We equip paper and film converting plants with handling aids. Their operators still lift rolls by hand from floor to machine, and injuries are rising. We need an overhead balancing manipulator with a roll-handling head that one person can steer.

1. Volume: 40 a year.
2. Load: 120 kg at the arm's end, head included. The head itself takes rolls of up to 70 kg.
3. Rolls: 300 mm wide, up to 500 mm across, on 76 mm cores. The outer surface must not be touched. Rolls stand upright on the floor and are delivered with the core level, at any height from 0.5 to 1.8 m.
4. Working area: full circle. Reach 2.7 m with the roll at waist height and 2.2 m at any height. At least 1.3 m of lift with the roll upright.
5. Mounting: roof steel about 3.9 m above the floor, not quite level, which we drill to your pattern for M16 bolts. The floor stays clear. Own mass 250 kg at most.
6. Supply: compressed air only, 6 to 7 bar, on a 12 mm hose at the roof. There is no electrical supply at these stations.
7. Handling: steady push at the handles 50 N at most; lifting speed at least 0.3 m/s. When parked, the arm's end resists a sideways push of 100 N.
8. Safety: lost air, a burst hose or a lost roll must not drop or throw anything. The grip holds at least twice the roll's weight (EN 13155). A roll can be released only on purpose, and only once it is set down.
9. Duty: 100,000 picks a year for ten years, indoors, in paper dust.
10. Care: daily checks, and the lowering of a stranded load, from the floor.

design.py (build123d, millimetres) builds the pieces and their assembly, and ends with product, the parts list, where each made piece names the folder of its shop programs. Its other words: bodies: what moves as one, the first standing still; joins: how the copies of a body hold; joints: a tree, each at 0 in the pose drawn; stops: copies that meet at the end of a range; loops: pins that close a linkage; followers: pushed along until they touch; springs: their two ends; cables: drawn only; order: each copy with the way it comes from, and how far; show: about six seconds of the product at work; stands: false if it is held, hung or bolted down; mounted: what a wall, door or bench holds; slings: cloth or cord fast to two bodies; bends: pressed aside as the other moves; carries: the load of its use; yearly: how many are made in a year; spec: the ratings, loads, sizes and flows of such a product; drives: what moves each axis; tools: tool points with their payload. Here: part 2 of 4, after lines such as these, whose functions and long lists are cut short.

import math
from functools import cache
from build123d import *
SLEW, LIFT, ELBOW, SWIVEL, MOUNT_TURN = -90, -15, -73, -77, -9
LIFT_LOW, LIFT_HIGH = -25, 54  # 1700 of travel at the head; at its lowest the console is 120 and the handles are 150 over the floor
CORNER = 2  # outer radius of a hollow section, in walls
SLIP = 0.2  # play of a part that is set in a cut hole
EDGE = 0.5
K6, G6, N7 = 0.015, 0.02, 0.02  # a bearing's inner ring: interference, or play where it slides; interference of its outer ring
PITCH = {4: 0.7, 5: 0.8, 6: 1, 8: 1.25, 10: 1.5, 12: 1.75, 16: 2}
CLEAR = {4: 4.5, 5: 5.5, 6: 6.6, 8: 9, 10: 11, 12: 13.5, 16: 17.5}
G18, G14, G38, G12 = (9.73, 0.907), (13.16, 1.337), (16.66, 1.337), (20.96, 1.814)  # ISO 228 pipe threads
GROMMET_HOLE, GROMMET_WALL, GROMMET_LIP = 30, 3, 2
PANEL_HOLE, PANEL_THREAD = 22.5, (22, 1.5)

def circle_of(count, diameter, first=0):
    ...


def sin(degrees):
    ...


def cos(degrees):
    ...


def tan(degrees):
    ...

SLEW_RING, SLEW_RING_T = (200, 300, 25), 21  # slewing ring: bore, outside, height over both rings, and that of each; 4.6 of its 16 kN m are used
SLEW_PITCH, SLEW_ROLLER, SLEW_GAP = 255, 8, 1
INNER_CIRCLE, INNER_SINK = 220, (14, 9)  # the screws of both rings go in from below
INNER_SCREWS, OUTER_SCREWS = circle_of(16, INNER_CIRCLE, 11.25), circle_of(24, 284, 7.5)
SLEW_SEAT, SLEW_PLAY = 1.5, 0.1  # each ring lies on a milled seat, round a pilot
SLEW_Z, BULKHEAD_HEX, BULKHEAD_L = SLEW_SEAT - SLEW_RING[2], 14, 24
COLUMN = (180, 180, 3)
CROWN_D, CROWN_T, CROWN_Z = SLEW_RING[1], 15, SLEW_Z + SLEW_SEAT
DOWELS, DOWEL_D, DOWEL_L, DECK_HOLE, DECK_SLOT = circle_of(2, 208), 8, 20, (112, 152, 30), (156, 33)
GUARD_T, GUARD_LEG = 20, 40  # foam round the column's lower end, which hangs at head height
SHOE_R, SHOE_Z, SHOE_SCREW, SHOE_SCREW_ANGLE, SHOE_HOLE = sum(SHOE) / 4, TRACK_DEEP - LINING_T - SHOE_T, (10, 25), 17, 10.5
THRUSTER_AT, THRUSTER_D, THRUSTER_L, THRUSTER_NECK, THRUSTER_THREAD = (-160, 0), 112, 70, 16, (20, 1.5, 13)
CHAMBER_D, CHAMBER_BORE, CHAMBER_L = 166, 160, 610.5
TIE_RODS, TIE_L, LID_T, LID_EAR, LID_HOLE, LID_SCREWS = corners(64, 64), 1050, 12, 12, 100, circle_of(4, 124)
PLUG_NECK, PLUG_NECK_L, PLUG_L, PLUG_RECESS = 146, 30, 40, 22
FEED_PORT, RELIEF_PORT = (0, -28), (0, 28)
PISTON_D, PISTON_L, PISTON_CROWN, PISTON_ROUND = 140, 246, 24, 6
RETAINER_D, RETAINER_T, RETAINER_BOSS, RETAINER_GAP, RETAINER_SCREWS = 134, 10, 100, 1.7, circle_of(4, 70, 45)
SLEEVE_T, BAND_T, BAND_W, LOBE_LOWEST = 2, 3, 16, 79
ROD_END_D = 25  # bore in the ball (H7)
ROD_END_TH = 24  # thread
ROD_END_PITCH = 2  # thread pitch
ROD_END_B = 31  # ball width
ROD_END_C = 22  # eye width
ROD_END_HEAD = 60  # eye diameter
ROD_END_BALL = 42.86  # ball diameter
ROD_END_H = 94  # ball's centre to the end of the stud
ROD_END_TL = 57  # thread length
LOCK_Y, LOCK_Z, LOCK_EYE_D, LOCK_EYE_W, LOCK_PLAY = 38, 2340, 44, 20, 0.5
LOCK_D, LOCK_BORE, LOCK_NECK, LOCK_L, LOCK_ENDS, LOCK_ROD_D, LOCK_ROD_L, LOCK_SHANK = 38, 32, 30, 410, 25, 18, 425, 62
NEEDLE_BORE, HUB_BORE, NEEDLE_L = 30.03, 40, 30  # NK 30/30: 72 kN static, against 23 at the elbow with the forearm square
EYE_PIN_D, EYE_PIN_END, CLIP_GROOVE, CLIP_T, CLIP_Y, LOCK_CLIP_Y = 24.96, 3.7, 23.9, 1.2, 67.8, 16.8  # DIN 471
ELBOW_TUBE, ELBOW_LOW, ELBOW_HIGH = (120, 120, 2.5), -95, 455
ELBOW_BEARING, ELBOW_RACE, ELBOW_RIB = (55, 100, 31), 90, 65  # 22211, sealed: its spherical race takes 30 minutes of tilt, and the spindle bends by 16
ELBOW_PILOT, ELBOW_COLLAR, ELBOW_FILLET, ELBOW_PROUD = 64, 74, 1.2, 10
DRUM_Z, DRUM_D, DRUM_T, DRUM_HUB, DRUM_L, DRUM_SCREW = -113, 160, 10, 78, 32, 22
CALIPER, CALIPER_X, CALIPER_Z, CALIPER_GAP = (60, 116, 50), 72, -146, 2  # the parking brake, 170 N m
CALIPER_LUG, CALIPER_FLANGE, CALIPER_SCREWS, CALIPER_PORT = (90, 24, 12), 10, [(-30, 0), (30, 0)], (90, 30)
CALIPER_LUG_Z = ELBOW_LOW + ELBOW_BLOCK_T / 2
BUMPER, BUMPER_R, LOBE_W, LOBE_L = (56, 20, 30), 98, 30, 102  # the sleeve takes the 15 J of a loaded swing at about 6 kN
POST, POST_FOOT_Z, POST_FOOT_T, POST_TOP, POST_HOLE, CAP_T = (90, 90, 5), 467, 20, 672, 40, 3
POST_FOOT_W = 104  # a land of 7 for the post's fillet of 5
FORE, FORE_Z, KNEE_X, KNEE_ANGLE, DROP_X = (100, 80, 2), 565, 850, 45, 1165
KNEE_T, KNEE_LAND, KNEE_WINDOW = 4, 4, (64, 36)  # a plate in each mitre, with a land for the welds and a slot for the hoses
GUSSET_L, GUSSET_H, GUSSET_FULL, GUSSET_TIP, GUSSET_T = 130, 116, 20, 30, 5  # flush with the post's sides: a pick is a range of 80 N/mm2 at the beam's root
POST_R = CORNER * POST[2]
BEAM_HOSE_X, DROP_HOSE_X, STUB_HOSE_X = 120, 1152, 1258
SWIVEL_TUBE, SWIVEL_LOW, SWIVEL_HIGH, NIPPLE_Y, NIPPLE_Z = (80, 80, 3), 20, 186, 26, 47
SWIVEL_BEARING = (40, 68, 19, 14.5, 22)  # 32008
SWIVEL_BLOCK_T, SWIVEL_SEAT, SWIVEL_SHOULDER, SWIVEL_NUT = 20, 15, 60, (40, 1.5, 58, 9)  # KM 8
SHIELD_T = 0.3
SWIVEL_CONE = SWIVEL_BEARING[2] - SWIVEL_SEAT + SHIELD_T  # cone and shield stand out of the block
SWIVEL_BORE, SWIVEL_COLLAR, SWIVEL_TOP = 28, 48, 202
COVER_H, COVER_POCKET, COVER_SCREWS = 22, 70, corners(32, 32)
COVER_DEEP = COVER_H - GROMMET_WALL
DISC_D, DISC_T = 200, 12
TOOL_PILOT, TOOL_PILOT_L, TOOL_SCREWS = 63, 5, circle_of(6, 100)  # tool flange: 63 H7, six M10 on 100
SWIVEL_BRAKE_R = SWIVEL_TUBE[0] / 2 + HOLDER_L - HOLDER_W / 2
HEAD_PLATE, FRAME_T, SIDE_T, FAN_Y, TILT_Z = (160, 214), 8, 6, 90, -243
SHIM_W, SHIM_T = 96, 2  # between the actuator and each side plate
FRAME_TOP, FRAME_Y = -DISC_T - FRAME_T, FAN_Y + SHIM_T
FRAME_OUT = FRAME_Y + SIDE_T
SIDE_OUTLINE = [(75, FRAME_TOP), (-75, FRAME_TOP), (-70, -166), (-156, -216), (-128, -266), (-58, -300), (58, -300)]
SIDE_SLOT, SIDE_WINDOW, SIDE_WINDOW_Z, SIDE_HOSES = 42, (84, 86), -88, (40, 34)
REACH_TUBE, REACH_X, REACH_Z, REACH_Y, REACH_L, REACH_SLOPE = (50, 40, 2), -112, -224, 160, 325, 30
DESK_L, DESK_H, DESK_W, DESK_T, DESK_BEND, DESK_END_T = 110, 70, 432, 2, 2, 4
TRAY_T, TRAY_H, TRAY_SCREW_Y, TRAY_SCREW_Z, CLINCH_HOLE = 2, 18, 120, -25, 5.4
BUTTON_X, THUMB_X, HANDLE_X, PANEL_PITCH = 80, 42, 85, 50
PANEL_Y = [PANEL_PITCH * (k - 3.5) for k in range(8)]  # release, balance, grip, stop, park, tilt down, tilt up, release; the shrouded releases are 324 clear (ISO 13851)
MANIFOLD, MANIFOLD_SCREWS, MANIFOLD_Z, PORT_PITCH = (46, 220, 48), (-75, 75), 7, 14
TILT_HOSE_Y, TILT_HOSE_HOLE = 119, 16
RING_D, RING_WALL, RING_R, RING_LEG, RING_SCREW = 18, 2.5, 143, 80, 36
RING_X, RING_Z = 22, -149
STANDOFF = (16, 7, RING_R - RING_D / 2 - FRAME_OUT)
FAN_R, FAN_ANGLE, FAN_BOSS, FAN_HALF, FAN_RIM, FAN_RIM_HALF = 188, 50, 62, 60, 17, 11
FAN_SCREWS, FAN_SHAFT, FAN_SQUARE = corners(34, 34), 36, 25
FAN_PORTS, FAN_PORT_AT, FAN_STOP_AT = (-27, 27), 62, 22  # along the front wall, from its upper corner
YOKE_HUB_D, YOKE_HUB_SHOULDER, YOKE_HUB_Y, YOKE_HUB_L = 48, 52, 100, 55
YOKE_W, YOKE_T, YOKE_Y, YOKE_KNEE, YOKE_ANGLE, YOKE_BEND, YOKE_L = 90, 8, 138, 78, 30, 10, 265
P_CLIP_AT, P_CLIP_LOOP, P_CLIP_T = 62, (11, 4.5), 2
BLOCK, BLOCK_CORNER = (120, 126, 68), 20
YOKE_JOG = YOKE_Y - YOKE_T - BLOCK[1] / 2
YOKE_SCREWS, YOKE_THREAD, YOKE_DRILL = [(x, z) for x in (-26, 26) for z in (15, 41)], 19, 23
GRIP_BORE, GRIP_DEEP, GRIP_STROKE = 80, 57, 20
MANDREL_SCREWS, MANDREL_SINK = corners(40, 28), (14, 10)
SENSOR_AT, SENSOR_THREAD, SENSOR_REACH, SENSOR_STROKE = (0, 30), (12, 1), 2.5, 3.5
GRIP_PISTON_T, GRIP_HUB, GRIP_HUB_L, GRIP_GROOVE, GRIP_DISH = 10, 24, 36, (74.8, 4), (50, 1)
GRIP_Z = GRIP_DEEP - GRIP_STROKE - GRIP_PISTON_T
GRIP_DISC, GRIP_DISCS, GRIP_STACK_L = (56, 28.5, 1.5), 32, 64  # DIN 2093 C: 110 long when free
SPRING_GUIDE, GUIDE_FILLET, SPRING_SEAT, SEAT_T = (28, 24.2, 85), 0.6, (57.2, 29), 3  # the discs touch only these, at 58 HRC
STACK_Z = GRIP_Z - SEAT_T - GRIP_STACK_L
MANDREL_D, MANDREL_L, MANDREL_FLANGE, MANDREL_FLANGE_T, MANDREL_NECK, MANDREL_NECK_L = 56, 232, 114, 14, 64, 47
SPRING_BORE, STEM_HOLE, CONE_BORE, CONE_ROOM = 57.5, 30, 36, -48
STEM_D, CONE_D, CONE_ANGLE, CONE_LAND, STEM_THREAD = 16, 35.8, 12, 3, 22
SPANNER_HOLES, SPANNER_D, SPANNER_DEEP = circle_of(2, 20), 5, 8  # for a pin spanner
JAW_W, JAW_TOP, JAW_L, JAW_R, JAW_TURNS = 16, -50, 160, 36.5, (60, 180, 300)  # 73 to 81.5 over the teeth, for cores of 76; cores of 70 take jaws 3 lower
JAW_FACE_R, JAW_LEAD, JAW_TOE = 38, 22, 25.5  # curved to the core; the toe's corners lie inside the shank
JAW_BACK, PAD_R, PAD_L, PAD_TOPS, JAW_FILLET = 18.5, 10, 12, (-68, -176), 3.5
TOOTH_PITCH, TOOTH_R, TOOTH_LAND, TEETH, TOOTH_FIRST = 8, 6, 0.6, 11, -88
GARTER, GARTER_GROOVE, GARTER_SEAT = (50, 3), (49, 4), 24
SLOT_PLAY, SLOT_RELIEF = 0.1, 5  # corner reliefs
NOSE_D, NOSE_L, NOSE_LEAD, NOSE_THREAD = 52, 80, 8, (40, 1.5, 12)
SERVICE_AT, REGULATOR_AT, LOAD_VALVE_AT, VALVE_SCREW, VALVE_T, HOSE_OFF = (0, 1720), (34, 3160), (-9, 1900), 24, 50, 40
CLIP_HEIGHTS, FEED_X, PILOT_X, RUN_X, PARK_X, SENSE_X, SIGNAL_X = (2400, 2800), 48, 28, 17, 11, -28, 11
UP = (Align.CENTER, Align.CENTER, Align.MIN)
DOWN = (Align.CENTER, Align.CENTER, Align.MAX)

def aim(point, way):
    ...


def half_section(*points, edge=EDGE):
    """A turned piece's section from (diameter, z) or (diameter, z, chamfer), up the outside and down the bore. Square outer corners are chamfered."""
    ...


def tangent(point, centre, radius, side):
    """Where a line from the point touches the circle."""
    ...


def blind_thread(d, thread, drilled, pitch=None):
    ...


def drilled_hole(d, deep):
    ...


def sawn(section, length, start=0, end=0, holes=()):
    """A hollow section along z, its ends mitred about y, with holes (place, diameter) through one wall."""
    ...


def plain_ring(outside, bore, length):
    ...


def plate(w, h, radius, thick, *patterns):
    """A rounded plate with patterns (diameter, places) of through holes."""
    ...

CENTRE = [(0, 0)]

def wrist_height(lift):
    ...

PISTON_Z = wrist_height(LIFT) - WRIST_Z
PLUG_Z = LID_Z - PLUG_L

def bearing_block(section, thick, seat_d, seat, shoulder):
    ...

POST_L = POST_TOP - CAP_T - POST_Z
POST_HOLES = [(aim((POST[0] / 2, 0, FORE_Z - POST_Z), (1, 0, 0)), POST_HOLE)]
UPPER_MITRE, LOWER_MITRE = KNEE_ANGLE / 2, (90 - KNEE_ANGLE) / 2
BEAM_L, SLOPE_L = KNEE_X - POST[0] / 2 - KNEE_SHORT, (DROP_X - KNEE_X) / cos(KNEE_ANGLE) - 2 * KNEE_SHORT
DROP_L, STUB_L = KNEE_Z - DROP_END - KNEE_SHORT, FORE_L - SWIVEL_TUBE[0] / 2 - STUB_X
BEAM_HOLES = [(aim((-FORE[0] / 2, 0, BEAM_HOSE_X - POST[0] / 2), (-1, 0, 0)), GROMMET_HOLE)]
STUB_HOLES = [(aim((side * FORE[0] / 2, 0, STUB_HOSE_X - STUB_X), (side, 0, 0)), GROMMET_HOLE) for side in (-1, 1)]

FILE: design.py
def make_post_foot():
    """Its lobe meets the elbow's bumper."""
    with BuildPart() as foot:
        with BuildSketch() as outline:
            RectangleRounded(POST_FOOT_W, POST_FOOT_W, POST_R + (POST_FOOT_W - POST[0]) / 2)
            RectangleRounded(LOBE_L, LOBE_W, 5, align=(Align.MIN, Align.CENTER))
            fillet([v for v in outline.vertices() if abs(v.X - POST_FOOT_W / 2) + abs(abs(v.Y) - LOBE_W / 2) < 0.01], 8)
            Circle((ELBOW_PILOT + SLIP) / 2, mode=Mode.SUBTRACT)
        extrude(amount=POST_FOOT_T)
    return foot.part


def make_post_tube():
    return sawn(POST, POST_L, holes=POST_HOLES)


def make_forearm_beam():
    return sawn(FORE, BEAM_L, end=UPPER_MITRE, holes=BEAM_HOLES)


def make_forearm_gusset():
    """It leads the beam's moment into the post's side wall, past the face that would flex."""
    edge = [(0, GUSSET_H / 2), (GUSSET_FULL, GUSSET_H / 2), (GUSSET_L, GUSSET_TIP / 2)]
    with BuildPart() as gusset:
        with BuildSketch() as outline:
            Polygon(*[(x, -y) for x, y in edge], *edge[::-1], align=None)
            fillet([v for v in outline.vertices() if v.X > 1], 12)
        extrude(amount=GUSSET_T)
    return gusset.part


def make_knee_plate():
    """It takes the thrust of the tubes' flanges where they change direction, and keeps the section square."""
    with BuildPart() as knee:
        with BuildSketch():
            RectangleRounded(round(FORE[0] / cos(UPPER_MITRE)) + 2 * KNEE_LAND, FORE[1] + 2 * KNEE_LAND, CORNER * FORE[2] + KNEE_LAND)
            SlotOverall(*KNEE_WINDOW, mode=Mode.SUBTRACT)
        extrude(amount=KNEE_T)
    return knee.part


def make_forearm_slope():
    return sawn(FORE, SLOPE_L, -UPPER_MITRE, LOWER_MITRE)


def make_drop_tube():
    return sawn(FORE, DROP_L, start=-LOWER_MITRE)


def make_drop_cap():
    return plate(FORE[0] - FORE[2], FORE[1] - FORE[2], 4, CAP_T, (GROMMET_HOLE, [(DROP_HOSE_X - DROP_X, 0)]))


def make_forearm_stub():
    return sawn(FORE, STUB_L, holes=STUB_HOLES)


SWIVEL_Z = SWIVEL_LOW + SWIVEL_BLOCK_T
SWIVEL_HOLES = [(aim((SWIVEL_TUBE[0] / 2, side * NIPPLE_Y, NIPPLE_Z - SWIVEL_Z), (1, 0, 0)), 6) for side in (-1, 1)]


def make_swivel_tube():
    return sawn(SWIVEL_TUBE, SWIVEL_HIGH - SWIVEL_BLOCK_T - SWIVEL_Z, holes=SWIVEL_HOLES)


COVER_THREAD, COVER_DRILL = 10, 13


def make_swivel_block():
    with BuildPart() as block:
        add(bearing_block(SWIVEL_TUBE, SWIVEL_BLOCK_T, SWIVEL_BEARING[1], SWIVEL_SEAT, SWIVEL_SHOULDER))
        with Locations(*[(x, y, SWIVEL_BLOCK_T) for x, y in COVER_SCREWS]):
            add(blind_thread(4, COVER_THREAD, COVER_DRILL), mode=Mode.SUBTRACT)
    return block.part


def make_swivel_cover():
    with BuildPart() as cover:
        add(plate(*SWIVEL_TUBE[:2], CORNER * SWIVEL_TUBE[2], COVER_H, (GROMMET_HOLE, CENTRE), (CLEAR[4], COVER_SCREWS)))
        Cylinder(COVER_POCKET / 2, COVER_DEEP, align=UP, mode=Mode.SUBTRACT)
    return cover.part


def make_head_spindle():
    seat, width, pilot = SWIVEL_BEARING[0], SWIVEL_BEARING[2], TOOL_PILOT - 0.04
    end, collar = -DISC_T - TOOL_PILOT_L, SWIVEL_LOW - SWIVEL_CONE
    low, high = collar + width + 3, SWIVEL_HIGH - width
    with BuildPart() as spindle:
        revolve(half_section((SWIVEL_BORE, end, 3), (pilot, end), (pilot, -DISC_T), (SWIVEL_COLLAR, -DISC_T), (SWIVEL_COLLAR, collar), (seat + K6, collar), (seat + K6, low), (seat - 1, low + 2),
                             (seat - 1, high - 2), (seat + K6, high), (seat + K6, SWIVEL_HIGH), (seat, SWIVEL_HIGH + 2), (seat, SWIVEL_TOP, 1), (SWIVEL_BORE, SWIVEL_TOP, 1)), Axis.Z)
    return spindle.part


STOP_AT = (0, -SWIVEL_BRAKE_R)


def make_head_disc():
    with BuildPart() as disc:
        add(plain_ring(DISC_D, SWIVEL_COLLAR + SLIP, DISC_T))
        with Locations(*TOOL_SCREWS):
            Hole(10 / 2)
        with Locations(STOP_AT):
            Hole(12 / 2)
    return disc.part


# ================================================================ head frame, console and ring
def make_head_plate():
    """The stop screw's tip clocks it."""
    return plate(*HEAD_PLATE, 6, FRAME_T, (TOOL_PILOT, CENTRE), (CLEAR[10], TOOL_SCREWS), (CLEAR[12], [STOP_AT]))


RING_SCREWS = [(RING_X + side * RING_SCREW, RING_Z) for side in (-1, 1)]


def make_side_plate():
    with BuildPart() as side:
        with BuildSketch() as outline:
            Polygon(*SIDE_OUTLINE, align=None)
            fillet([v for v in outline.vertices() if v.Y < FRAME_TOP - 1], 10)
            with Locations((0, TILT_Z - SIDE_SLOT)):  # the actuator's shaft slides up this slot
                SlotCenterToCenter(2 * SIDE_SLOT, SIDE_SLOT, rotation=90, mode=Mode.SUBTRACT)
            with Locations((0, SIDE_WINDOW_Z)):
                RectangleRounded(*SIDE_WINDOW, 20, mode=Mode.SUBTRACT)
            with Locations((REACH_X, REACH_Z)):
                RectangleRounded(*SIDE_HOSES, 4, rotation=REACH_SLOPE, mode=Mode.SUBTRACT)
        extrude(amount=SIDE_T)
        with Locations(*[(x, TILT_Z + z) for x, z in FAN_SCREWS]):
            Hole(CLEAR[10] / 2)
        with Locations(*RING_SCREWS):
            Hole(6 / 2)
    return side.part


def make_actuator_shim():
    """Cut from sheet of 1 to 3, to the gap that the welded frame has left, and slid up round the actuator's shaft."""
    with BuildPart() as shim:
        add(plate(SHIM_W, SHIM_W, 12, SHIM_T, (CLEAR[10], FAN_SCREWS)))
        with BuildSketch(), Locations((0, SIDE_SLOT)):
            SlotCenterToCenter(2 * SIDE_SLOT, SIDE_SLOT, rotation=90)
        extrude(amount=SHIM_T, mode=Mode.SUBTRACT)
    return shim.part


OUTRIGGER_L = REACH_Y - FRAME_OUT
OUTRIGGER_HOLES = [(aim((REACH_TUBE[0] / 2, 0, TILT_HOSE_Y - FRAME_OUT), (1, 0, 0)), TILT_HOSE_HOLE)]


def make_outrigger():
    return sawn(REACH_TUBE, OUTRIGGER_L, end=45, holes=OUTRIGGER_HOLES)


def make_console_arm():
    return sawn(REACH_TUBE, REACH_L, start=-45)


def channel(width, depth, thick, radius):
    """A bent U across x whose web lies on z = 0, legs up."""
    with BuildSketch(Plane.XZ) as section:
        Rectangle(width, depth, align=(Align.CENTER, Align.MIN))
        with Locations((0, thick)):
            Rectangle(width - 2 * thick, depth, align=(Align.CENTER, Align.MIN), mode=Mode.SUBTRACT)
        fillet(section.vertices().group_by(Axis.Y)[1], radius)
        fillet(section.vertices().group_by(Axis.Y)[0], radius + thick)
    return section.sketch


def make_console():
    """Lies on its panel; the leg at -x takes the arms."""
    with BuildPart() as shell:
        extrude(channel(DESK_L, DESK_H, DESK_T, DESK_BEND), amount=DESK_W / 2, both=True)
        with Locations(*[(BUTTON_X - DESK_L / 2, -y) for y in PANEL_Y]):
            Hole(PANEL_HOLE / 2)
        with BuildSketch(Plane.YZ):
            with Locations(*[(side * REACH_Y, DESK_H / 2) for side in (-1, 1)]):
                RectangleRounded(*SIDE_HOSES, 4)
            with Locations(*[(y, DESK_H / 2 - MANIFOLD_Z) for y in MANIFOLD_SCREWS]):
                Circle(CLEAR[5] / 2)
        extrude(amount=-DESK_L, mode=Mode.SUBTRACT)
        with Locations(*[aim((0, side * TRAY_SCREW_Y, DESK_H / 2 - TRAY_SCREW_Z), (1, 0, 0)) for side in (-1, 1)]):
            Hole(CLEAR[4] / 2)
    return shell.part


def make_console_end():
    return plate(DESK_L, DESK_H, DESK_BEND + DESK_T, DESK_END_T, (PANEL_HOLE, [(THUMB_X - DESK_L / 2, 0)]), (CLEAR[10], [(HANDLE_X - DESK_L / 2, 0)]))


TRAY_W, TRAY_L = DESK_L - 2 * DESK_T - 2 * SLIP, DESK_W - 2


def make_console_tray():
    with BuildPart() as tray:
        extrude(channel(TRAY_W, TRAY_H, TRAY_T, DESK_BEND), amount=TRAY_L / 2, both=True)
        with Locations(*[aim((0, side * TRAY_SCREW_Y, DESK_H / 2 + TRAY_SCREW_Z), (1, 0, 0)) for side in (-1, 1)]):
            Hole(CLINCH_HOLE / 2)
    return tray.part


def make_ring_half():
    with BuildPart() as bow:
        with BuildLine() as path:
            Line((0, -RING_R), (RING_LEG, -RING_R))
            ThreePointArc((RING_LEG, -RING_R), (RING_LEG + RING_R, 0), (RING_LEG, RING_R))
            Line((RING_LEG, RING_R), (0, RING_R))
        with BuildSketch(Plane((0, -RING_R, 0), z_dir=(1, 0, 0))):
            Circle(RING_D / 2)
            Circle(RING_D / 2 - RING_WALL, mode=Mode.SUBTRACT)
        sweep(path=path.line)
        with Locations(aim((RING_SCREW, 0, 0), (0, 1, 0))):
            Hole(CLEAR[6] / 2)
    return bow.part


def make_ring_standoff():
    return plain_ring(*STANDOFF)


# ================================================================ yoke and mandrel
YOKE_FOOT = YOKE_KNEE + YOKE_JOG / tan(YOKE_ANGLE)
SINK_D = 18  # ISO 10642 M8


def make_yoke_arm():
    inset = YOKE_T * tan(YOKE_ANGLE / 2)
    with BuildPart() as arm:
        with BuildSketch(Plane.XZ) as edge:
            Polygon((0, 0), (YOKE_KNEE, 0), (YOKE_FOOT, YOKE_JOG), (YOKE_L, YOKE_JOG), (YOKE_L, YOKE_JOG + YOKE_T), (YOKE_FOOT - inset, YOKE_JOG + YOKE_T), (YOKE_KNEE - inset, YOKE_T), (0, YOKE_T), align=None)
            for x, radius in ((YOKE_KNEE, YOKE_BEND + YOKE_T), (YOKE_KNEE - inset, YOKE_BEND), (YOKE_FOOT, YOKE_BEND), (YOKE_FOOT - inset, YOKE_BEND + YOKE_T)):
                fillet([v for v in edge.vertices() if abs(v.X - x) < 0.01], radius)
        extrude(amount=YOKE_W / 2, both=True)
        Cylinder(YOKE_W / 2, YOKE_T, align=UP)
        Hole((YOKE_HUB_D + SLIP) / 2)
        with Locations(*[aim((YOKE_L - z, x, YOKE_JOG), (0, 0, -1)) for x, z in YOKE_SCREWS]):
            CounterSinkHole(CLEAR[8] / 2, SINK_D / 2, YOKE_T + 1, 90)
        with Locations((P_CLIP_AT, 0)):
            Hole(4 / 2)
    return arm.part


def make_yoke_hub():
    """The arm lies on its shoulder; the square is cut after welding, true to the arm's screw holes."""
    shoulder = YOKE_Y - YOKE_T - YOKE_HUB_Y
    with BuildPart() as part:
        revolve(half_section((0, 0), (YOKE_HUB_SHOULDER, 0), (YOKE_HUB_SHOULDER, shoulder, 0), (YOKE_HUB_D, shoulder), (YOKE_HUB_D, YOKE_HUB_L), (0, YOKE_HUB_L), edge=1), Axis.Z)
        Box(FAN_SQUARE + 0.05, FAN_SQUARE + 0.05, YOKE_HUB_L, align=UP, mode=Mode.SUBTRACT)
    return part.part


YOKE_TAPS = [aim((x, side * BLOCK[1] / 2, z), (0, side, 0)) for side in (-1, 1) for x, z in YOKE_SCREWS]


def make_grip_cylinder():
    with BuildPart() as block:
        Box(*BLOCK, align=UP)
        chamfer(block.edges().filter_by(Axis.Z), BLOCK_CORNER)
        Cylinder(GRIP_BORE / 2, GRIP_DEEP, align=UP, mode=Mode.SUBTRACT)
        chamfer(block.faces().sort_by(Axis.Z)[0].inner_wires()[0].edges(), 1)
        Hole(G18[0] / 2)
        with Locations(*[(x, y, BLOCK[2]) for x, y in MANDREL_SCREWS]):
            CounterBoreHole(CLEAR[8] / 2, MANDREL_SINK[0] / 2, MANDREL_SINK[1])
        with Locations(*YOKE_TAPS):
            add(blind_thread(8, YOKE_THREAD, YOKE_DRILL), mode=Mode.SUBTRACT)
        with Locations(SENSOR_AT):
            Hole(SENSOR_THREAD[0] / 2)
    return block.part


GRIP_THREAD, GRIP_DRILL = 25, 30


def make_grip_piston():
    """Dished, so that air gets over it where it lies against the cylinder's roof."""
    d, (floor, wide), (dish, deep) = GRIP_BORE - 0.1, GRIP_GROOVE, GRIP_DISH
    a, b = (GRIP_PISTON_T - wide) / 2, (GRIP_PISTON_T + wide) / 2
    with BuildPart() as piston:
        revolve(half_section((0, -GRIP_HUB_L), (GRIP_HUB, -GRIP_HUB_L), (GRIP_HUB, 0), (d, 0), (d, a, 0), (floor, a), (floor, b), (d, b, 0), (d, GRIP_PISTON_T),
                             (dish, GRIP_PISTON_T, 0), (dish, GRIP_PISTON_T - deep), (0, GRIP_PISTON_T - deep)), Axis.Z)
        with Locations(aim((0, 0, -GRIP_HUB_L), (0, 0, -1))):
            add(blind_thread(12, GRIP_THREAD, GRIP_DRILL), mode=Mode.SUBTRACT)
    return piston.part


def make_spring_guide():
    """Its flange lies under the piston and seats the disc springs; its tube is as long as their stack at the end of the stroke."""
    d, bore, long = SPRING_GUIDE
    with BuildPart() as guide:
        revolve(half_section((bore, -long), (d, -long), (d, 0), (GRIP_DISC[0], 0), (GRIP_DISC[0], SEAT_T), (bore, SEAT_T)), Axis.Z)
        fillet(guide.edges().filter_by(GeomType.CIRCLE).filter_by_position(Axis.Z, -0.1, 0.1).sort_by(SortBy.RADIUS)[0], GUIDE_FILLET)
    return guide.part


def make_spring_seat(unground=0):
    (outside, bore), low, high = SPRING_SEAT, -unground, SEAT_T + unground
    with BuildPart() as seat:
        revolve(half_section((bore, low), (outside, low), (outside, high), (bore, high), edge=EDGE + unground), Axis.Z)
    return seat.part


GARTER_HEIGHTS = [top - PAD_L / 2 for top in PAD_TOPS]
SLOT_W, SLOT_L = JAW_W + SLOT_PLAY, JAW_L + 2 * SLOT_PLAY


def jaw_slot():
    with BuildSketch() as slot:
        with Locations((0, JAW_TOP - JAW_L / 2)):
            Rectangle(SLOT_W, SLOT_L)
            with GridLocations(SLOT_W - SLOT_RELIEF, SLOT_L, 2, 2):
                Circle(SLOT_RELIEF / 2)
    return slot.sketch


def make_mandrel():
    seat, (floor, wide), (thread, pitch, long) = STACK_Z - SEAT_T, GARTER_GROOVE, NOSE_THREAD
    grooves = [p for z in GARTER_HEIGHTS[::-1] for p in ((MANDREL_D, z - wide / 2, 0), (floor, z - wide / 2), (floor, z + wide / 2), (MANDREL_D, z + wide / 2, 0))]
    with BuildPart() as mandrel:
        revolve(half_section((thread, -MANDREL_L, 0), (MANDREL_D, -MANDREL_L, 2), *grooves, (MANDREL_D, -MANDREL_NECK_L), (MANDREL_NECK, -MANDREL_NECK_L), (MANDREL_NECK, -MANDREL_FLANGE_T),
                             (MANDREL_FLANGE, -MANDREL_FLANGE_T), (MANDREL_FLANGE, 0), (GRIP_BORE - 0.05, 0), (GRIP_BORE - 0.05, GRIP_Z), (SPRING_BORE, GRIP_Z), (SPRING_BORE, seat), (STEM_HOLE, seat, 0),
                             (STEM_HOLE, CONE_ROOM, 0), (CONE_BORE, CONE_ROOM), (CONE_BORE, long + 6 - MANDREL_L, 0), (thread - pitch, long + 6 - MANDREL_L), (thread - pitch, long + 2 - MANDREL_L, 0),
                             (thread, long + 2 - MANDREL_L)), Axis.Z)
        with Locations(*MANDREL_SCREWS):
            Hole(8 / 2)
        for turn in JAW_TURNS:
            extrude(Plane.YZ.rotated((0, 0, turn)).offset(CONE_BORE / 3) * jaw_slot(), amount=MANDREL_D, mode=Mode.SUBTRACT)
    return mandrel.part


STEM_TOP = GRIP_Z - GRIP_HUB_L


def make_cone_rod():
    def at(top, d):
        return top - (d / 2 - PAD_R) / tan(CONE_ANGLE)

    upper, lower = PAD_TOPS
    end, back, tip = at(lower, CONE_D) - CONE_LAND, at(upper, CONE_D) - CONE_LAND, STEM_TOP + STEM_THREAD
    with BuildPart() as rod:
        revolve(half_section((0, end), (CONE_D, end), (CONE_D, at(lower, CONE_D)), (STEM_D, at(lower, STEM_D)), (STEM_D, back - (CONE_D - STEM_D) / 2 / tan(25)), (CONE_D, back), (CONE_D, at(upper, CONE_D)),
                             (STEM_D, at(upper, STEM_D)), (STEM_D, STEM_TOP), (9.4, STEM_TOP), (9.4, STEM_TOP + 4), (12, STEM_TOP + 4, 0), (12, tip, 1), (0, tip)), Axis.Z)
        with Locations(*[aim((x, y, end), (0, 0, -1)) for x, y in SPANNER_HOLES]):
            add(drilled_hole(SPANNER_D, SPANNER_DEEP), mode=Mode.SUBTRACT)
    return rod.part


def jaw_outline():
    """The side view, x along the mandrel and y outward, with 0.1 to spare over the curved face."""
    bottom, rise, crest = JAW_TOP - JAW_L, PAD_L * tan(CONE_ANGLE), JAW_R + 0.1
    pads = [p for top in PAD_TOPS[::-1] for p in ((top - PAD_L - 6, JAW_BACK), (top - PAD_L, PAD_R + rise), (top, PAD_R), (top + 8, JAW_BACK))]
    sink = math.sqrt(TOOTH_R**2 - (TOOTH_PITCH - TOOTH_LAND) ** 2 / 4)
    with BuildSketch() as outline:
        Polygon((bottom, JAW_BACK), *pads, (JAW_TOP, JAW_BACK), (JAW_TOP, crest - 2), (JAW_TOP - 2, crest), (bottom + JAW_LEAD, crest), (bottom, JAW_TOE), align=None)
        fillet([v for v in outline.vertices() if abs(v.Y - JAW_BACK) < 0.01 and bottom + 1 < v.X < JAW_TOP - 1], JAW_FILLET)
        with Locations(*[(TOOTH_FIRST - k * TOOTH_PITCH, JAW_R + sink) for k in range(TEETH)]):
            Circle(TOOTH_R, mode=Mode.SUBTRACT)
        with Locations(*[(z, GARTER_SEAT + JAW_R / 2) for z in GARTER_HEIGHTS]):
            SlotOverall(JAW_R, 2 * JAW_FILLET, rotation=90, mode=Mode.SUBTRACT)
    return outline.sketch


def make_jaw():
    with BuildPart() as jaw:
        extrude(jaw_outline(), amount=JAW_W)
        with Locations(aim((JAW_TOP - JAW_L / 2, JAW_R - JAW_FACE_R, JAW_W / 2), (1, 0, 0))):
            Cylinder(JAW_FACE_R, JAW_L + 2, mode=Mode.INTERSECT)
    return jaw.part


def make_nose():
    thread, pitch, long = NOSE_THREAD
    relief = thread - 2.4
    with BuildPart() as nose:
        revolve(half_section((0, -NOSE_L), (NOSE_D, -NOSE_L, NOSE_LEAD), (NOSE_D, 0), (relief, 0), (relief, 3), (thread, 3, 0), (thread, long, 1), (0, long)), Axis.Z)
    return nose.part


# ================================================================ bought parts
KEY = {4: 3, 5: 4, 6: 5, 8: 6, 10: 8, 12: 10, 16: 14}
CAP_HEAD = {4: 7, 5: 8.5, 6: 10, 8: 13, 10: 16, 12: 18}
BUTTON_HEAD = {4: (7.6, 2.2), 5: (9.5, 2.75), 6: (10.5, 3.3), 8: (14, 4.4)}


def socket_screw(d, length, head, key):
    top = head[-1][1]
    with BuildPart() as screw:
        revolve(half_section((0, -length), (d, -length, 0.6), *head, (0, top), edge=0), Axis.Z)
        with BuildSketch(Plane.XY.offset(top)):
            RegularPolygon(key / 2, 6, major_radius=False)
        extrude(amount=-0.45 * d, mode=Mode.SUBTRACT)
    return screw.part


@cache
def cap_screw(d, length):
    return socket_screw(d, length, [(d, 0), (CAP_HEAD[d], 0), (CAP_HEAD[d], d, 0.08 * d)], KEY[d])


@cache
def button_screw(d, length):
    wide, high = BUTTON_HEAD[d]
    return socket_screw(d, length, [(d, 0), (wide, 0), (wide, 0.15 * high), (0.85 * wide, 0.6 * high), (0.5 * wide, high)], 0.6 * d)


def countersunk_screw(d, length):
    return socket_screw(d, length, [(d, -0.62 * d), (2.24 * d, 0)], 0.6 * d)


@cache
def set_screw(d, length):
    return socket_screw(d, length, [(d, 0, 0.5)], d / 2)


def shoulder_screw(d, long, thread, thread_l, head, high):
    """ISO 7379: the shoulder stands on z = 0."""
    neck, relief = thread - 1.4 * PITCH[thread], -2.4 * PITCH[thread]
    return socket_screw(thread, thread_l, [(thread, relief), (neck, relief), (neck, 0), (d, 0, 0.5), (d, long), (head, long), (head, long + high, 0.06 * d)], d / 2)


def make_dowel():
    with BuildPart() as pin:
        revolve(half_section((0, 0), (DOWEL_D, 0), (DOWEL_D, DOWEL_L), (0, DOWEL_L), edge=0.8), Axis.Z)
    return pin.part


def hexagon(flats, high, bore=0):
    with BuildPart() as part:
        with BuildSketch():
            RegularPolygon(flats / 2, 6, major_radius=False)
        extrude(amount=high)
        ease = 0.06 * flats
        revolve(half_section((bore, 0), (flats, 0), (1.2 * flats, ease), (1.2 * flats, high - ease), (flats, high), (bore, high), edge=0), Axis.Z, mode=Mode.INTERSECT)
    return part.part


def hexagon_bolt(d, length, flats, high):
    with BuildPart() as bolt:
        add(hexagon(flats, high))
        revolve(half_section((0, -length), (d, -length, 0.6), (d, 0, 0), (0, 0)), Axis.Z)
    return bolt.part


def lock_nut(d, flats, high):
    with BuildPart() as nut:
        add(hexagon(flats, high, d))
        revolve(half_section((d, high), (0.94 * flats, high), (0.94 * flats, high + 0.2 * d), (0.8 * flats, high + 0.3 * d), (d, high + 0.3 * d), edge=0), Axis.Z)
    return nut.part


def make_clinch_nut():
    with BuildPart() as nut:
        revolve(half_section((4, -0.9), (CLINCH_HOLE, -0.9), (CLINCH_HOLE, 0), (7.9, 0), (7.9, 2), (4, 2), edge=0), Axis.Z)
    return nut.part


def make_tie_rod():
    with BuildPart() as rod:
        Cylinder(8 / 2, TIE_L, align=DOWN)
    return rod.part


def disc_spring_stack(disc, count, length):
    """Discs face to face and back to back, as they are squeezed."""
    outside, bore, thick = disc
    step = length / count
    cone = step - thick
    outer = [p for k in range(1, count, 2) for p in ((outside, k * step - cone), (bore + 1, k * step), (outside, k * step + cone))]
    inner = [p for k in range(2, count, 2) for p in ((bore, k * step - cone), (outside - 1, k * step), (bore, k * step + cone))]
    with BuildPart() as stack:
        revolve(half_section((bore, cone), (outside - 1, 0), (outside, 0), *outer, (outside, length), (outside - 1, length), (bore, length - cone), *inner[::-1], edge=0), Axis.Z)
    return stack.part


SLEW_V = SLEW_ROLLER * sin(45)
SLEW_TRACK = [SLEW_RING[2] / 2 + k * SLEW_V for k in (-1, 0, 1)]


def make_slew_inner_ring():
    d, ridge, top, (low, middle, high) = SLEW_PITCH - SLEW_GAP, SLEW_PITCH + SLEW_GAP - SLEW_PLAY, SLEW_RING[2], SLEW_TRACK
    with BuildPart() as ring:
        revolve(half_section((SLEW_RING[0], top - SLEW_RING_T), (d, top - SLEW_RING_T), (d, low), (ridge, low), (ridge + 2 * SLEW_V, middle, 0), (ridge, high), (d, high), (d, top), (SLEW_RING[0], top)), Axis.Z)
        with Locations(*[Pos(x, y, top - SLEW_RING_T) * Rot(180, 0, 0) for x, y in INNER_SCREWS]):
            CounterBoreHole(CLEAR[8] / 2, INNER_SINK[0] / 2, INNER_SINK[1])
    return ring.part


def make_slew_outer_ring():
    d, (low, middle, high) = SLEW_PITCH + SLEW_GAP, SLEW_TRACK
    with BuildPart() as ring:
        revolve(half_section((d, 0), (SLEW_RING[1], 0), (SLEW_RING[1], SLEW_RING_T), (d, SLEW_RING_T), (d, high), (d + 2 * SLEW_V, middle), (d, low)), Axis.Z)
        with Locations(*OUTER_SCREWS):
            Hole(8 / 2)
    return ring.part


def spherical_rollers(play):
    width = ELBOW_BEARING[2]
    with BuildPart() as zone, Locations((0, 0, width / 2)):
        Sphere(ELBOW_RACE / 2 - play)
        Box(ELBOW_RACE, ELBOW_RACE, width - 6 - 2 * play, mode=Mode.INTERSECT)
    return zone.part


def make_elbow_inner_ring():
    bore, _, width = ELBOW_BEARING
    with BuildPart() as ring:
        add(spherical_rollers(0.04))
        Hole(ELBOW_RIB / 2 - 1)
        revolve(half_section((bore, 0, 1.5), (ELBOW_RIB, 0, 0), (ELBOW_RIB, width, 0), (bore, width, 1.5)), Axis.Z)
    return ring.part


def make_elbow_outer_ring():
    """With its two seals."""
    _, outside, width = ELBOW_BEARING
    lip = ELBOW_RIB + SLIP
    with BuildPart() as ring:
        revolve(half_section((lip, 1), (ELBOW_RACE, 1), (ELBOW_RACE, 0), (outside, 0, 1), (outside, width, 1), (ELBOW_RACE, width), (ELBOW_RACE, width - 1), (lip, width - 1), edge=0), Axis.Z)
        add(spherical_rollers(0), mode=Mode.SUBTRACT)
    return ring.part

def roller_cone(size):
    bore, outside, width = size[:3]
    roller, lean = 0.235 * (outside - bore), 13
    slant = (bore + outside) / 4 / sin(lean)
    return roller, lean, slant, math.degrees(math.atan(roller / 2 / slant)), 0.47 * width - slant * cos(lean)


def taper_cup(size):
    _, lean, _, half, apex = roller_cone(size)
    small, large = (2 * (z - apex) * tan(lean + half) + 0.08 for z in (0, size[3]))
    with BuildPart() as cup:
        revolve(half_section((small, 0), (size[1], 0, 1), (size[1], size[3]), (large, size[3]), edge=0), Axis.Z)
    return cup.part


def taper_cone(size):
    bore, outside, width, _, count = size
    roller, lean, slant, half, apex = roller_cone(size)
    low, high, long = 0.13 * width, 0.81 * width, 0.68 * width
    small, large = (2 * (z - apex) * tan(lean - half) + 0.3 for z in (low, high))
    with BuildPart() as cone:
        revolve(half_section((bore, 0), (small + 0.24 * roller, 0), (small + 0.24 * roller, low), (small, low), (large, high), (large + 0.7 * roller, high), (large + 0.7 * roller, width), (bore, width, 1), edge=0), Axis.Z)
        with Locations(*[Rot(0, 0, 360 * k / count) * Pos(0, 0, apex) * Rot(0, lean, 0) * Pos(0, 0, slant) for k in range(count)]):
            Cone((slant - long / 2) * tan(half), (slant + long / 2) * tan(half), long)
    return cone.part


def grease_shield(size):
    bore, outside, width, cup, _ = size
    rim, lip = outside - 1.6, cup - width + 0.05
    with BuildPart() as shield:
        revolve(half_section((bore, 0), (rim - 2 * SHIELD_T, 0), (rim - 2 * SHIELD_T, lip), (rim, lip), (rim, SHIELD_T), (bore, SHIELD_T), edge=0), Axis.Z)
    return shield.part


def slotted_nut(size):
    thread, _, outside, high = size
    with BuildPart() as nut:
        revolve(half_section((thread, 0), (outside - 10, 0), (outside, 3), (outside, high), (thread, high), edge=0), Axis.Z)
        with PolarLocations(outside / 2, 4):
            Box(6, 7, high, align=UP, mode=Mode.SUBTRACT)
    return nut.part


def make_needle_bearing():
    with BuildPart() as bearing:
        revolve(half_section((NEEDLE_BORE, 0), (HUB_BORE, 0), (HUB_BORE, NEEDLE_L), (NEEDLE_BORE, NEEDLE_L)), Axis.Z)
    return bearing.part


def make_rod_end_body():
    with BuildPart() as body:
        with Locations(Location((0, 0, 0), (90, 0, 0))):
            Cylinder(ROD_END_HEAD / 2, ROD_END_C)
        fillet(body.edges().filter_by(GeomType.CIRCLE), ROD_END_C * 0.15)
        with BuildSketch(Plane.XZ):  # half of the neck and stud, turned about z
            with BuildLine():
                Polyline((0, -ROD_END_BALL / 4 - ROD_END_HEAD / 4), (ROD_END_TH * 0.58, -ROD_END_BALL / 4 - ROD_END_HEAD / 4), (ROD_END_TH * 0.56, -ROD_END_HEAD / 2 - ROD_END_PITCH), (ROD_END_TH / 2, ROD_END_TL - ROD_END_H), (ROD_END_TH / 2, ROD_END_PITCH - ROD_END_H), (ROD_END_TH / 2 - ROD_END_PITCH * 0.7, -ROD_END_H), (0, -ROD_END_H), close=True)
            make_face()
        revolve(axis=Axis.Z)
        with Locations(Location((0, ROD_END_C / 2, 0), (90, 0, 0)), Location((0, -ROD_END_C / 2, 0), (90, 0, 0))):
            Cylinder(ROD_END_BALL * 0.35 + ROD_END_HEAD * 0.15, ROD_END_C * 0.1, mode=Mode.SUBTRACT)  # the race lies a little below the eye's faces
        Sphere(ROD_END_BALL / 2 + 0.03, mode=Mode.SUBTRACT)
    return body.part


def make_rod_end_ball():
    with BuildPart() as ball:
        Sphere(ROD_END_BALL / 2)
        Box(ROD_END_BALL, ROD_END_B, ROD_END_BALL, mode=Mode.INTERSECT)
        with Locations(Location((0, 0, 0), (90, 0, 0))):
            Cylinder(ROD_END_D / 2, ROD_END_B, mode=Mode.SUBTRACT)
    return ball.part


def lock_eye():
    with BuildPart() as eye, Locations(Rot(90, 0, 0)):
        Cylinder(LOCK_EYE_D / 2, LOCK_EYE_W)
        Hole(ROD_END_D / 2)
    return eye.part


def make_lock_case():
    """It hangs from its eye."""
    gland, floor, roof = LOCK_ROD_D + 0.1, LOCK_ENDS - LOCK_L, -LOCK_NECK - LOCK_ENDS
    with BuildPart() as case:
        add(lock_eye())
        revolve(half_section((gland, -LOCK_L), (LOCK_D, -LOCK_L, 2), (LOCK_D, -LOCK_NECK, 2), (LOCK_ROD_D, -LOCK_NECK), (LOCK_ROD_D, -ROD_END_D / 2 - 2, 0), (0, -ROD_END_D / 2 - 2),
                             (0, roof), (LOCK_BORE, roof), (LOCK_BORE, floor), (gland, floor, 0)), Axis.Z)
    return case.part


def make_lock_rod():
    """It stands on its eye. Screwed out of the eye's shank, it raises the lift's lower stop by up to 230."""
    root, piston, d = ROD_END_D / 2 + 2, LOCK_ROD_L - LOCK_ENDS, LOCK_BORE - 0.1
    with BuildPart() as rod:
        add(lock_eye())
        revolve(half_section((0, root), (LOCK_ROD_D, root, 0), (LOCK_ROD_D, piston), (d, piston), (d, LOCK_ROD_L), (0, LOCK_ROD_L)), Axis.Z)
        with Locations((0, 0, LOCK_NECK)):
            add(hexagon(19, LOCK_SHANK - LOCK_NECK))
        with Locations((0, 0, LOCK_SHANK)):
            add(hexagon(22, 7))
    return rod.part


def make_circlip():
    inner = CLIP_GROOVE / 2
    with BuildPart() as ring:
        with BuildSketch():
            with Locations((0, 0.6)):
                Circle(inner + 2.4)
            with Locations((0, -inner - 1)):
                Rectangle(12, 6)
            Circle(inner, mode=Mode.SUBTRACT)
            Rectangle(4.2, 2 * inner, align=(Align.CENTER, Align.MAX), mode=Mode.SUBTRACT)
            with Locations((-4.1, -inner - 1.8), (4.1, -inner - 1.8)):
                Circle(1, mode=Mode.SUBTRACT)
        extrude(amount=CLIP_T)
    return ring.part


def make_bellows():
    """A corded sleeve: from the plug's neck down the bore, round a rolling lobe and up to its hem on the piston."""
    top, rim = PLUG_Z + PLUG_NECK_L - 2 - PISTON_Z, CHAMBER_BORE / 2 - 0.05
    lobe = LOBE_LOWEST + (wrist_height(LIFT_LOW) - wrist_height(LIFT)) / 2
    cuff, wall, t, bend, hem = PLUG_Z + 4 - PISTON_Z, PISTON_D / 2, SLEEVE_T, PISTON_ROUND, RETAINER_BOSS / 2 + 1
    with BuildPart() as sleeve:
        with BuildSketch(Plane.XZ):
            with BuildLine():
                Polyline((rim, lobe), (rim, cuff - 14), (PLUG_NECK / 2 + t, cuff), (PLUG_NECK / 2 + t, top), (PLUG_NECK / 2, top), (PLUG_NECK / 2, cuff), (rim - t, cuff - 14), (rim - t, lobe))
                ThreePointArc((rim - t, lobe), ((rim + wall) / 2, lobe - (rim - wall) / 2 + t), (wall + t, lobe))
                Line((wall + t, lobe), (wall + t, PISTON_L - bend))
                CenterArc((wall - bend, PISTON_L - bend), bend + t, 0, 90)
                Polyline((wall - bend, PISTON_L + t), (hem, PISTON_L + t), (hem, PISTON_L), (wall - bend, PISTON_L))
                CenterArc((wall - bend, PISTON_L - bend), bend, 90, -90)
                Line((wall, PISTON_L - bend), (wall, lobe))
                ThreePointArc((wall, lobe), ((rim + wall) / 2, lobe - (rim - wall) / 2), (rim, lobe))
            make_face()
        revolve(axis=Axis.Z)
    return sleeve.part


def make_bellows_clamp():
    return plain_ring(PLUG_NECK + 2 * (SLEEVE_T + BAND_T), PLUG_NECK + 2 * SLEEVE_T - 0.6, BAND_W)


def o_ring(bore, cord):
    with BuildPart() as ring:
        Torus((bore + cord) / 2, cord / 2)
    return ring.part


def rubber_grommet(hole, wall, blind=False):
    """The wall reaches down from z = 0."""
    lip, bore, low = hole + 3, 0.8 * hole, -wall - GROMMET_LIP
    inside = [(0, GROMMET_LIP), (0, GROMMET_LIP / 2), (bore, GROMMET_LIP / 2)] if blind else [(bore, GROMMET_LIP)]
    with BuildPart() as grommet:
        revolve(half_section((bore, low), (lip, low), (lip, -wall, 0), (hole, -wall), (hole, 0), (lip, 0, 0), (lip, GROMMET_LIP), *inside, edge=0.8), Axis.Z)
    return grommet.part


def tube_plug(section):
    """Ribbed; the tube reaches down from z = 0."""
    w, h, wall = section
    deep, sleeve = 20, wall + 1.2
    with BuildPart() as plug:
        add(plate(w, h, CORNER * wall, CAP_T))
        fillet(plug.faces().sort_by(Axis.Z)[-1].edges(), CAP_T / 2)
        with BuildSketch(*[Plane.XY.offset(-z) for z in (6, 11, 16)]):
            RectangleRounded(w - 2 * wall, h - 2 * wall, (CORNER - 1) * wall)
        extrude(amount=1)
        with BuildSketch():
            RectangleRounded(w - 2 * sleeve, h - 2 * sleeve, wall)
        extrude(amount=-deep)
        with BuildSketch():
            RectangleRounded(w - 2 * sleeve - 4, h - 2 * sleeve - 4, wall - 2)
        extrude(amount=-deep, mode=Mode.SUBTRACT)
    return plug.part


def make_edge_guard():
    """A foam profile, mitred to a frame; the column's end cap lies on z = 0."""
    outside, radius = COLUMN[0] + 2 * GUARD_T, CORNER * COLUMN[2]
    with BuildPart() as guard:
        for inside, high in ((outside - 2 * GUARD_LEG, -GUARD_T), (COLUMN[0], GUARD_LEG - GUARD_T)):
            with BuildSketch():
                RectangleRounded(outside, outside, radius + GUARD_T)
                RectangleRounded(inside, inside, radius, mode=Mode.SUBTRACT)
            extrude(amount=high)
    return guard.part


def make_hose_clip():
    """A P-clip on z = 0, its loop along y."""
    with BuildPart() as clip:
        with BuildSketch(Plane.XZ):
            with Locations((-5, 0)):
                Rectangle(P_CLIP_LOOP[0] + 5, P_CLIP_T, align=(Align.MIN, Align.MIN))
            with Locations(P_CLIP_LOOP):
                Circle(P_CLIP_LOOP[1] - 0.1)
                Circle(3.1, mode=Mode.SUBTRACT)
        extrude(amount=5, both=True)
        Hole(CLEAR[4] / 2)
    return clip.part


def make_grease_nipple():
    with BuildPart() as nipple:
        revolve(half_section((0, -5.5), (6, -5.5), (6, 0), (4.8, 3), (4.8, 6.5), (6.5, 8), (4.5, 10.5), (0, 10.5), edge=0), Axis.Z)
        add(hexagon(7, 3))
    return nipple.part


def push_in(thread, long, flats, tube, elbow=False):
    """A push-in fitting, seated on z = 0. Straight, its mouth is at z = 22; an elbow's is at x = 20, z = 14."""
    with BuildPart() as fitting:
        add(hexagon(flats, 5))
        Cylinder(thread / 2, long, align=DOWN)
        Cylinder(tube / 2 + 2.5, 14 if elbow else 22, align=UP)
        if elbow:
            with Locations(aim((0, 0, 14), (1, 0, 0))):
                Sphere(tube / 2 + 2.8)
                Cylinder(tube / 2 + 2.6, 20, align=UP)
                Cylinder(tube / 2 + 0.1, 20, align=UP, mode=Mode.SUBTRACT)
        with Locations((0, 0, -long)):
            Cylinder(min(tube, thread) * 0.3, long + 14, align=UP, mode=Mode.SUBTRACT)
        if not elbow:
            with Locations((0, 0, 6)):
                Cylinder(tube / 2 + 0.1, 16, align=UP, mode=Mode.SUBTRACT)
    return fitting.part


def make_bulkhead_fitting():
    """Its hexagon lies under z = 0; the push-in socket is on top."""
    with BuildPart() as fitting:
        revolve(half_section((G38[0], 1 - BULKHEAD_HEX), (PANEL_THREAD[0], 1 - BULKHEAD_HEX), (PANEL_THREAD[0], BULKHEAD_L, 1), (12.2, BULKHEAD_L), (12.2, 8), (9, 8), (9, -1), (G38[0], -1), edge=0), Axis.Z)
        with Locations((0, 0, -BULKHEAD_HEX)):
            add(hexagon(27, BULKHEAD_HEX, G38[0]))
    return fitting.part


def make_union_stator():
    with BuildPart() as stator:
        revolve(half_section((9, -30), (14, -30), (14, -8), (G38[0], -8, 0), (G38[0], 12), (9, 12)), Axis.Z)
        with Locations((0, 0, -8)):
            add(hexagon(24, 8, 9))
    return stator.part


def make_union_rotor():
    with BuildPart() as rotor:
        revolve(half_section((12.2, -54), (19, -54), (19, -38), (32, -38, 2), (32, -8.1), (14.05, -8.1), (14.05, -31), (9, -31), (9, -38), (12.2, -38)), Axis.Z)
    return rotor.part


def socket(tube, high):
    """A push-in collet that stands on z = 0."""
    return plain_ring(tube + 5, tube + 0.2, high)


def make_brake_thruster():
    """Its nose is screwed into the crown, and its pin lifts the shoe."""
    (d, _, nose), back, tip = THRUSTER_THREAD, -THRUSTER_NECK - THRUSTER_L, SHOE_Z - CROWN_Z + CROWN_T
    with BuildPart() as thruster:
        revolve(half_section((0, back), (THRUSTER_D, back, 3), (THRUSTER_D, -THRUSTER_NECK, 3), (d, -THRUSTER_NECK), (d, nose, 1), (10, nose), (10, tip), (0, tip)), Axis.Z)
        with Locations((0, 0, -10)):
            add(hexagon(30, 10))
        with Locations((0, 0, back - 10)):
            add(socket(4, 10))
    return thruster.part


def make_brake_caliper():
    """Drawn about the elbow's axis, open."""
    face = ELBOW_TUBE[0] / 2 + CALIPER_LUG[2]
    with BuildPart() as caliper:
        with Locations((CALIPER_X, 0, CALIPER_Z)):
            add(plate(*CALIPER[:2], 12, CALIPER[2]))
        with BuildSketch(Plane.YZ.offset(face)), Locations((0, CALIPER_LUG_Z + CALIPER_LUG[1] / 2)):
            RectangleRounded(CALIPER_LUG[0], 2 * CALIPER_LUG[1], 8, align=(Align.CENTER, Align.MAX))
        extrude(amount=CALIPER_FLANGE)
        with Locations((0, 0, DRUM_Z - DRUM_T / 2)):
            Cylinder(DRUM_D / 2 + CALIPER_GAP, DRUM_T + 2 * CALIPER_GAP, mode=Mode.SUBTRACT)
        with Locations(*[aim((face, y, CALIPER_LUG_Z), (1, 0, 0)) for y, _ in CALIPER_SCREWS]):
            Hole(CLEAR[10] / 2)
        with Locations(*[aim((CALIPER_PORT[0], side * CALIPER_PORT[1], CALIPER_Z), (0, 0, -1)) for side in (-1, 1)]):
            add(socket(4, 8))
    return caliper.part


def valve_body(width, height, sockets):
    """A body on z = 0 with two screw holes and push-in sockets (x, up or down, tube)."""
    with BuildPart() as body:
        with BuildSketch():
            RectangleRounded(width, height, 5)
        extrude(amount=VALVE_T)
        for x, way, tube in sockets:
            with Locations(aim((x, way * height / 2, HOSE_OFF), (0, way, 0))):
                add(socket(tube, 16))
        with Locations((-VALVE_SCREW, 0), (VALVE_SCREW, 0)):
            Hole(CLEAR[5] / 2)
    return body.part


def make_service_unit():
    with BuildPart() as unit:
        add(valve_body(140, 44, [(-FEED_X, 1, 12), (FEED_X, 1, 12), (PILOT_X, 1, 8)]))
        with Locations(*[aim((x, -22, 27), (0, -1, 0)) for x in (0, FEED_X)]):  # filter and mist separator bowls
            Cylinder(20, 75, align=UP)
            Cylinder(6, 92, align=UP)
        with Locations(aim((0, 22, 27), (0, 1, 0))):  # regulator bonnet
            Cylinder(17, 50, align=UP)
        with Locations((0, 0, VALVE_T)):  # gauge
            Cylinder(17, 18, align=UP)
        with Locations((-FEED_X, 0, VALVE_T)):  # lockable shut-off knob
            Cylinder(15, 8, align=UP)
            Box(8, 34, 20, align=UP)
    return unit.part


LIFT_OUT_X, LIFT_TRIP_X = -FEED_PORT[1], 13


def make_lift_regulator():
    x = REGULATOR_AT[0]
    with BuildPart() as unit:
        add(valve_body(64, 60, [(FEED_X - x, -1, 12), (PILOT_X - x, -1, 6), (RUN_X - x, -1, 4), (LIFT_OUT_X - x, 1, 12), (LIFT_TRIP_X - x, 1, 4)]))
        with Locations((0, 0, VALVE_T)):
            Cone(18, 14, 20, align=UP)
    return unit.part


def make_load_valve():
    x = LOAD_VALVE_AT[0]
    with BuildPart() as unit:
        add(valve_body(60, 60, [(SENSE_X - x, 1, 6), (SIGNAL_X - x, 1, 4)]))
        with Locations((0, 0, VALVE_T)):  # gauge
            Cylinder(17, 18, align=UP)
        with Locations(aim((0, -30, VALVE_T / 2), (0, -1, 0))):  # lockable lowering knob
            Cylinder(15, 8, align=UP)
            Box(8, 34, 20, align=UP)
    return unit.part


def make_blocking_valve():
    """Its hexagon is the widest part, and stands clear of the lid and its screws."""
    with BuildPart() as valve:
        Cylinder(G38[0] / 2, 9, align=DOWN)
        Cylinder(11, 20, align=UP)
        with Locations((0, 0, 20)):
            add(hexagon(41, 24))
        with Locations((0, 0, 44)):
            add(socket(12, 16))
        with Locations((0, LIFT_OUT_X - LIFT_TRIP_X, 44)):
            add(socket(4, 10))
        with Locations((0, 0, -9)):
            Cylinder(4.5, 53, align=UP, mode=Mode.SUBTRACT)
    return valve.part


def make_relief_valve():
    with BuildPart() as valve:
        Cylinder(G14[0] / 2, 8, align=DOWN)
        add(hexagon(17, 14))
        Cylinder(7.5, 40, align=UP)
        with Locations((0, 0, 40)):
            add(socket(6, 12))
    return valve.part


def make_hose_holder():
    with BuildPart() as holder:
        with BuildSketch(Plane.XZ):
            Rectangle(2 * FEED_X + 20, HOSE_OFF + 10, align=(Align.CENTER, Align.MIN))
            with Locations((-7, 5)):
                Rectangle(28, HOSE_OFF + 10, align=(Align.CENTER, Align.MIN), mode=Mode.SUBTRACT)
            for x, tube in ((-FEED_X, 12), (FEED_X, 12), (SENSE_X, 6), (PILOT_X, 6), (RUN_X, 4), (PARK_X, 4)):
                with Locations((x, HOSE_OFF)):
                    Circle(tube / 2 + 0.2, mode=Mode.SUBTRACT)
        extrude(amount=6, both=True)
        Hole(CLEAR[5] / 2)
    return holder.part


def fan_outline(grow):
    boss, rim = FAN_BOSS + grow, FAN_R + grow
    with BuildSketch() as outline:
        with BuildLine():
            tips = [Vector(side * (FAN_R * sin(FAN_ANGLE) + grow * 1.3), math.sqrt(rim**2 - (FAN_R * sin(FAN_ANGLE) + grow * 1.3) ** 2)) for side in (1, -1)]
            feet = [tangent(tip, (0, 0), boss, side) for tip, side in zip(tips, (-1, 1))]
            ThreePointArc(tips[0], (0, rim), tips[1])
            Line(tips[1], feet[1])
            ThreePointArc(feet[1], (0, -boss), feet[0])
            Line(feet[0], tips[0])
        make_face()
        fillet(outline.vertices().group_by(Axis.Y)[-1], 18)
    return outline.sketch


def on_fan_wall(down, across, side=1):
    """A place on the actuator's slanted wall, z outward and x down the wall."""
    tip = Vector(side * FAN_R * sin(FAN_ANGLE), FAN_R * cos(FAN_ANGLE))
    way = (tangent(tip, (0, 0), FAN_BOSS, -side) - tip).normalized()
    return Plane(tip + way * down + Vector(0, 0, across), x_dir=way, z_dir=way.rotate(Axis.Z, side * 90)).location


VANE_R, VANE_HALF, VANE_T, VANE_HUB = 172, 48, 14, 30
FAN_BOLTS = [((FAN_R + 8.5) * sin(a), (FAN_R + 8.5) * cos(a)) for a in (15 * (k - 2.5) for k in range(6))] + circle_of(8, 2 * FAN_BOSS + 17)[5:]


def make_actuator_case():
    """Two ribbed halves bolted at a flange; the shaft lies along z and the fan points along y."""
    with BuildPart() as case:
        extrude(fan_outline(0), amount=FAN_HALF, both=True)
        fillet(case.edges().group_by(Axis.Z)[0] + case.edges().group_by(Axis.Z)[-1], 12)
        extrude(fan_outline(FAN_RIM), amount=FAN_RIM_HALF, both=True)
        Cylinder(FAN_BOSS - 3, 2 * FAN_Y)
        for turn in (-44, -15, 15, 44):
            with BuildSketch(Plane.YZ.rotated((0, 0, turn))):
                Polygon((50, 2 - FAN_Y), (FAN_R - 16, -FAN_HALF - 2), (FAN_R - 16, FAN_HALF + 2), (50, FAN_Y - 2), align=None)
            extrude(amount=4, both=True)
        for turn in (-44, 44):  # the outer ribs run on over the curved wall to the flange
            with BuildSketch(Plane.YZ.rotated((0, 0, turn))):
                edge = [(FAN_R + FAN_RIM - 3, FAN_RIM_HALF - 1), (FAN_R + 2, FAN_HALF - 2), (FAN_R - 16, FAN_HALF + 2)]
                Polygon(*[(x, -y) for x, y in edge[::-1]], *edge, align=None)
            extrude(amount=4, both=True)
        with Locations(*FAN_BOLTS):
            Cylinder(5.5, 2 * FAN_RIM_HALF + 14)
        for side in (-1, 1):  # stop screws with their lock nuts
            with Locations(on_fan_wall(FAN_STOP_AT + 6, 24, side) * Pos(0, 0, -1)):
                Cylinder(11, 9, align=UP)
                add(hexagon(17, 17))
                Cylinder(5, 28, align=UP)
        with BuildSketch():  # the vane's chamber
            with BuildLine():
                Polyline((VANE_R + 20) * Vector(cos(45), sin(45)) + Vector(1, -1) * VANE_T / 2 / math.sqrt(2), (0, 2 * VANE_R), (VANE_R + 20) * Vector(-cos(45), sin(45)) - Vector(1, 1) * VANE_T / 2 / math.sqrt(2),
                         (0, -VANE_T / math.sqrt(2)), close=True)
            make_face()
            Circle(VANE_R + 0.1, mode=Mode.INTERSECT)
            Circle(VANE_HUB + 0.1)
        extrude(amount=VANE_HALF + 0.1, both=True, mode=Mode.SUBTRACT)
        Hole(FAN_SHAFT / 2 + 0.03)
        with Locations(*[(x, y, side * FAN_Y) for side in (-1, 1) for x, y in FAN_SCREWS]):
            Hole(10 / 2, 22)
        with Locations(*[on_fan_wall(FAN_PORT_AT, z) for z in FAN_PORTS]):
            Cylinder(G14[0] / 2, 9, align=DOWN, mode=Mode.SUBTRACT)
    return case.part


YOKE_END = YOKE_HUB_Y + YOKE_HUB_L


def make_actuator_vane():
    with BuildPart() as vane:
        Cylinder(VANE_HUB, 2 * VANE_HALF)
        with BuildSketch():
            Rectangle(VANE_R, VANE_T, rotation=45, align=(Align.MIN, Align.CENTER))
            Circle(VANE_R - 0.1, mode=Mode.INTERSECT)
        extrude(amount=VANE_HALF, both=True)
        Cylinder(FAN_SHAFT / 2, 2 * YOKE_HUB_Y)
        with BuildSketch():
            RectangleRounded(FAN_SQUARE, FAN_SQUARE, 1)
        extrude(amount=YOKE_END - 0.5, both=True)
        with Locations((0, 0, -YOKE_END), (0, 0, YOKE_END)):
            Hole(8 / 2, 22)
    return vane.part


BUTTON_PORT, BUTTON_STROKE = -34, 3


def panel_body():
    """The barrel of a valve for a 22.5 panel hole, with its port toward -x."""
    with BuildPart() as body:
        revolve(half_section((0, -44), (20, -44), (20, -14), (22, -14), (22, 0), (29, 0), (29, 6, 1), (0, 6)), Axis.Z)
        with Locations(aim((-10, 0, BUTTON_PORT), (1, 0, 0))):
            Cylinder(2.1, 20, mode=Mode.SUBTRACT)
    return body.part


def make_button_valve():
    """Its bezel shrouds the button."""
    with BuildPart() as valve:
        add(panel_body())
        revolve(half_section((27, 0), (33, 0), (33, 17, 1), (27, 17), edge=0), Axis.Z)
        with Locations((0, 0, 6)):
            Hole(16.1 / 2, 14)
    return valve.part


def make_stop_valve():
    with BuildPart() as valve:
        add(panel_body())
        revolve(half_section((27, 0), (58, 0), (58, 2), (27, 2)), Axis.Z)
        with Locations((0, 0, 6)):
            Hole(16.1 / 2, 14)
    return valve.part
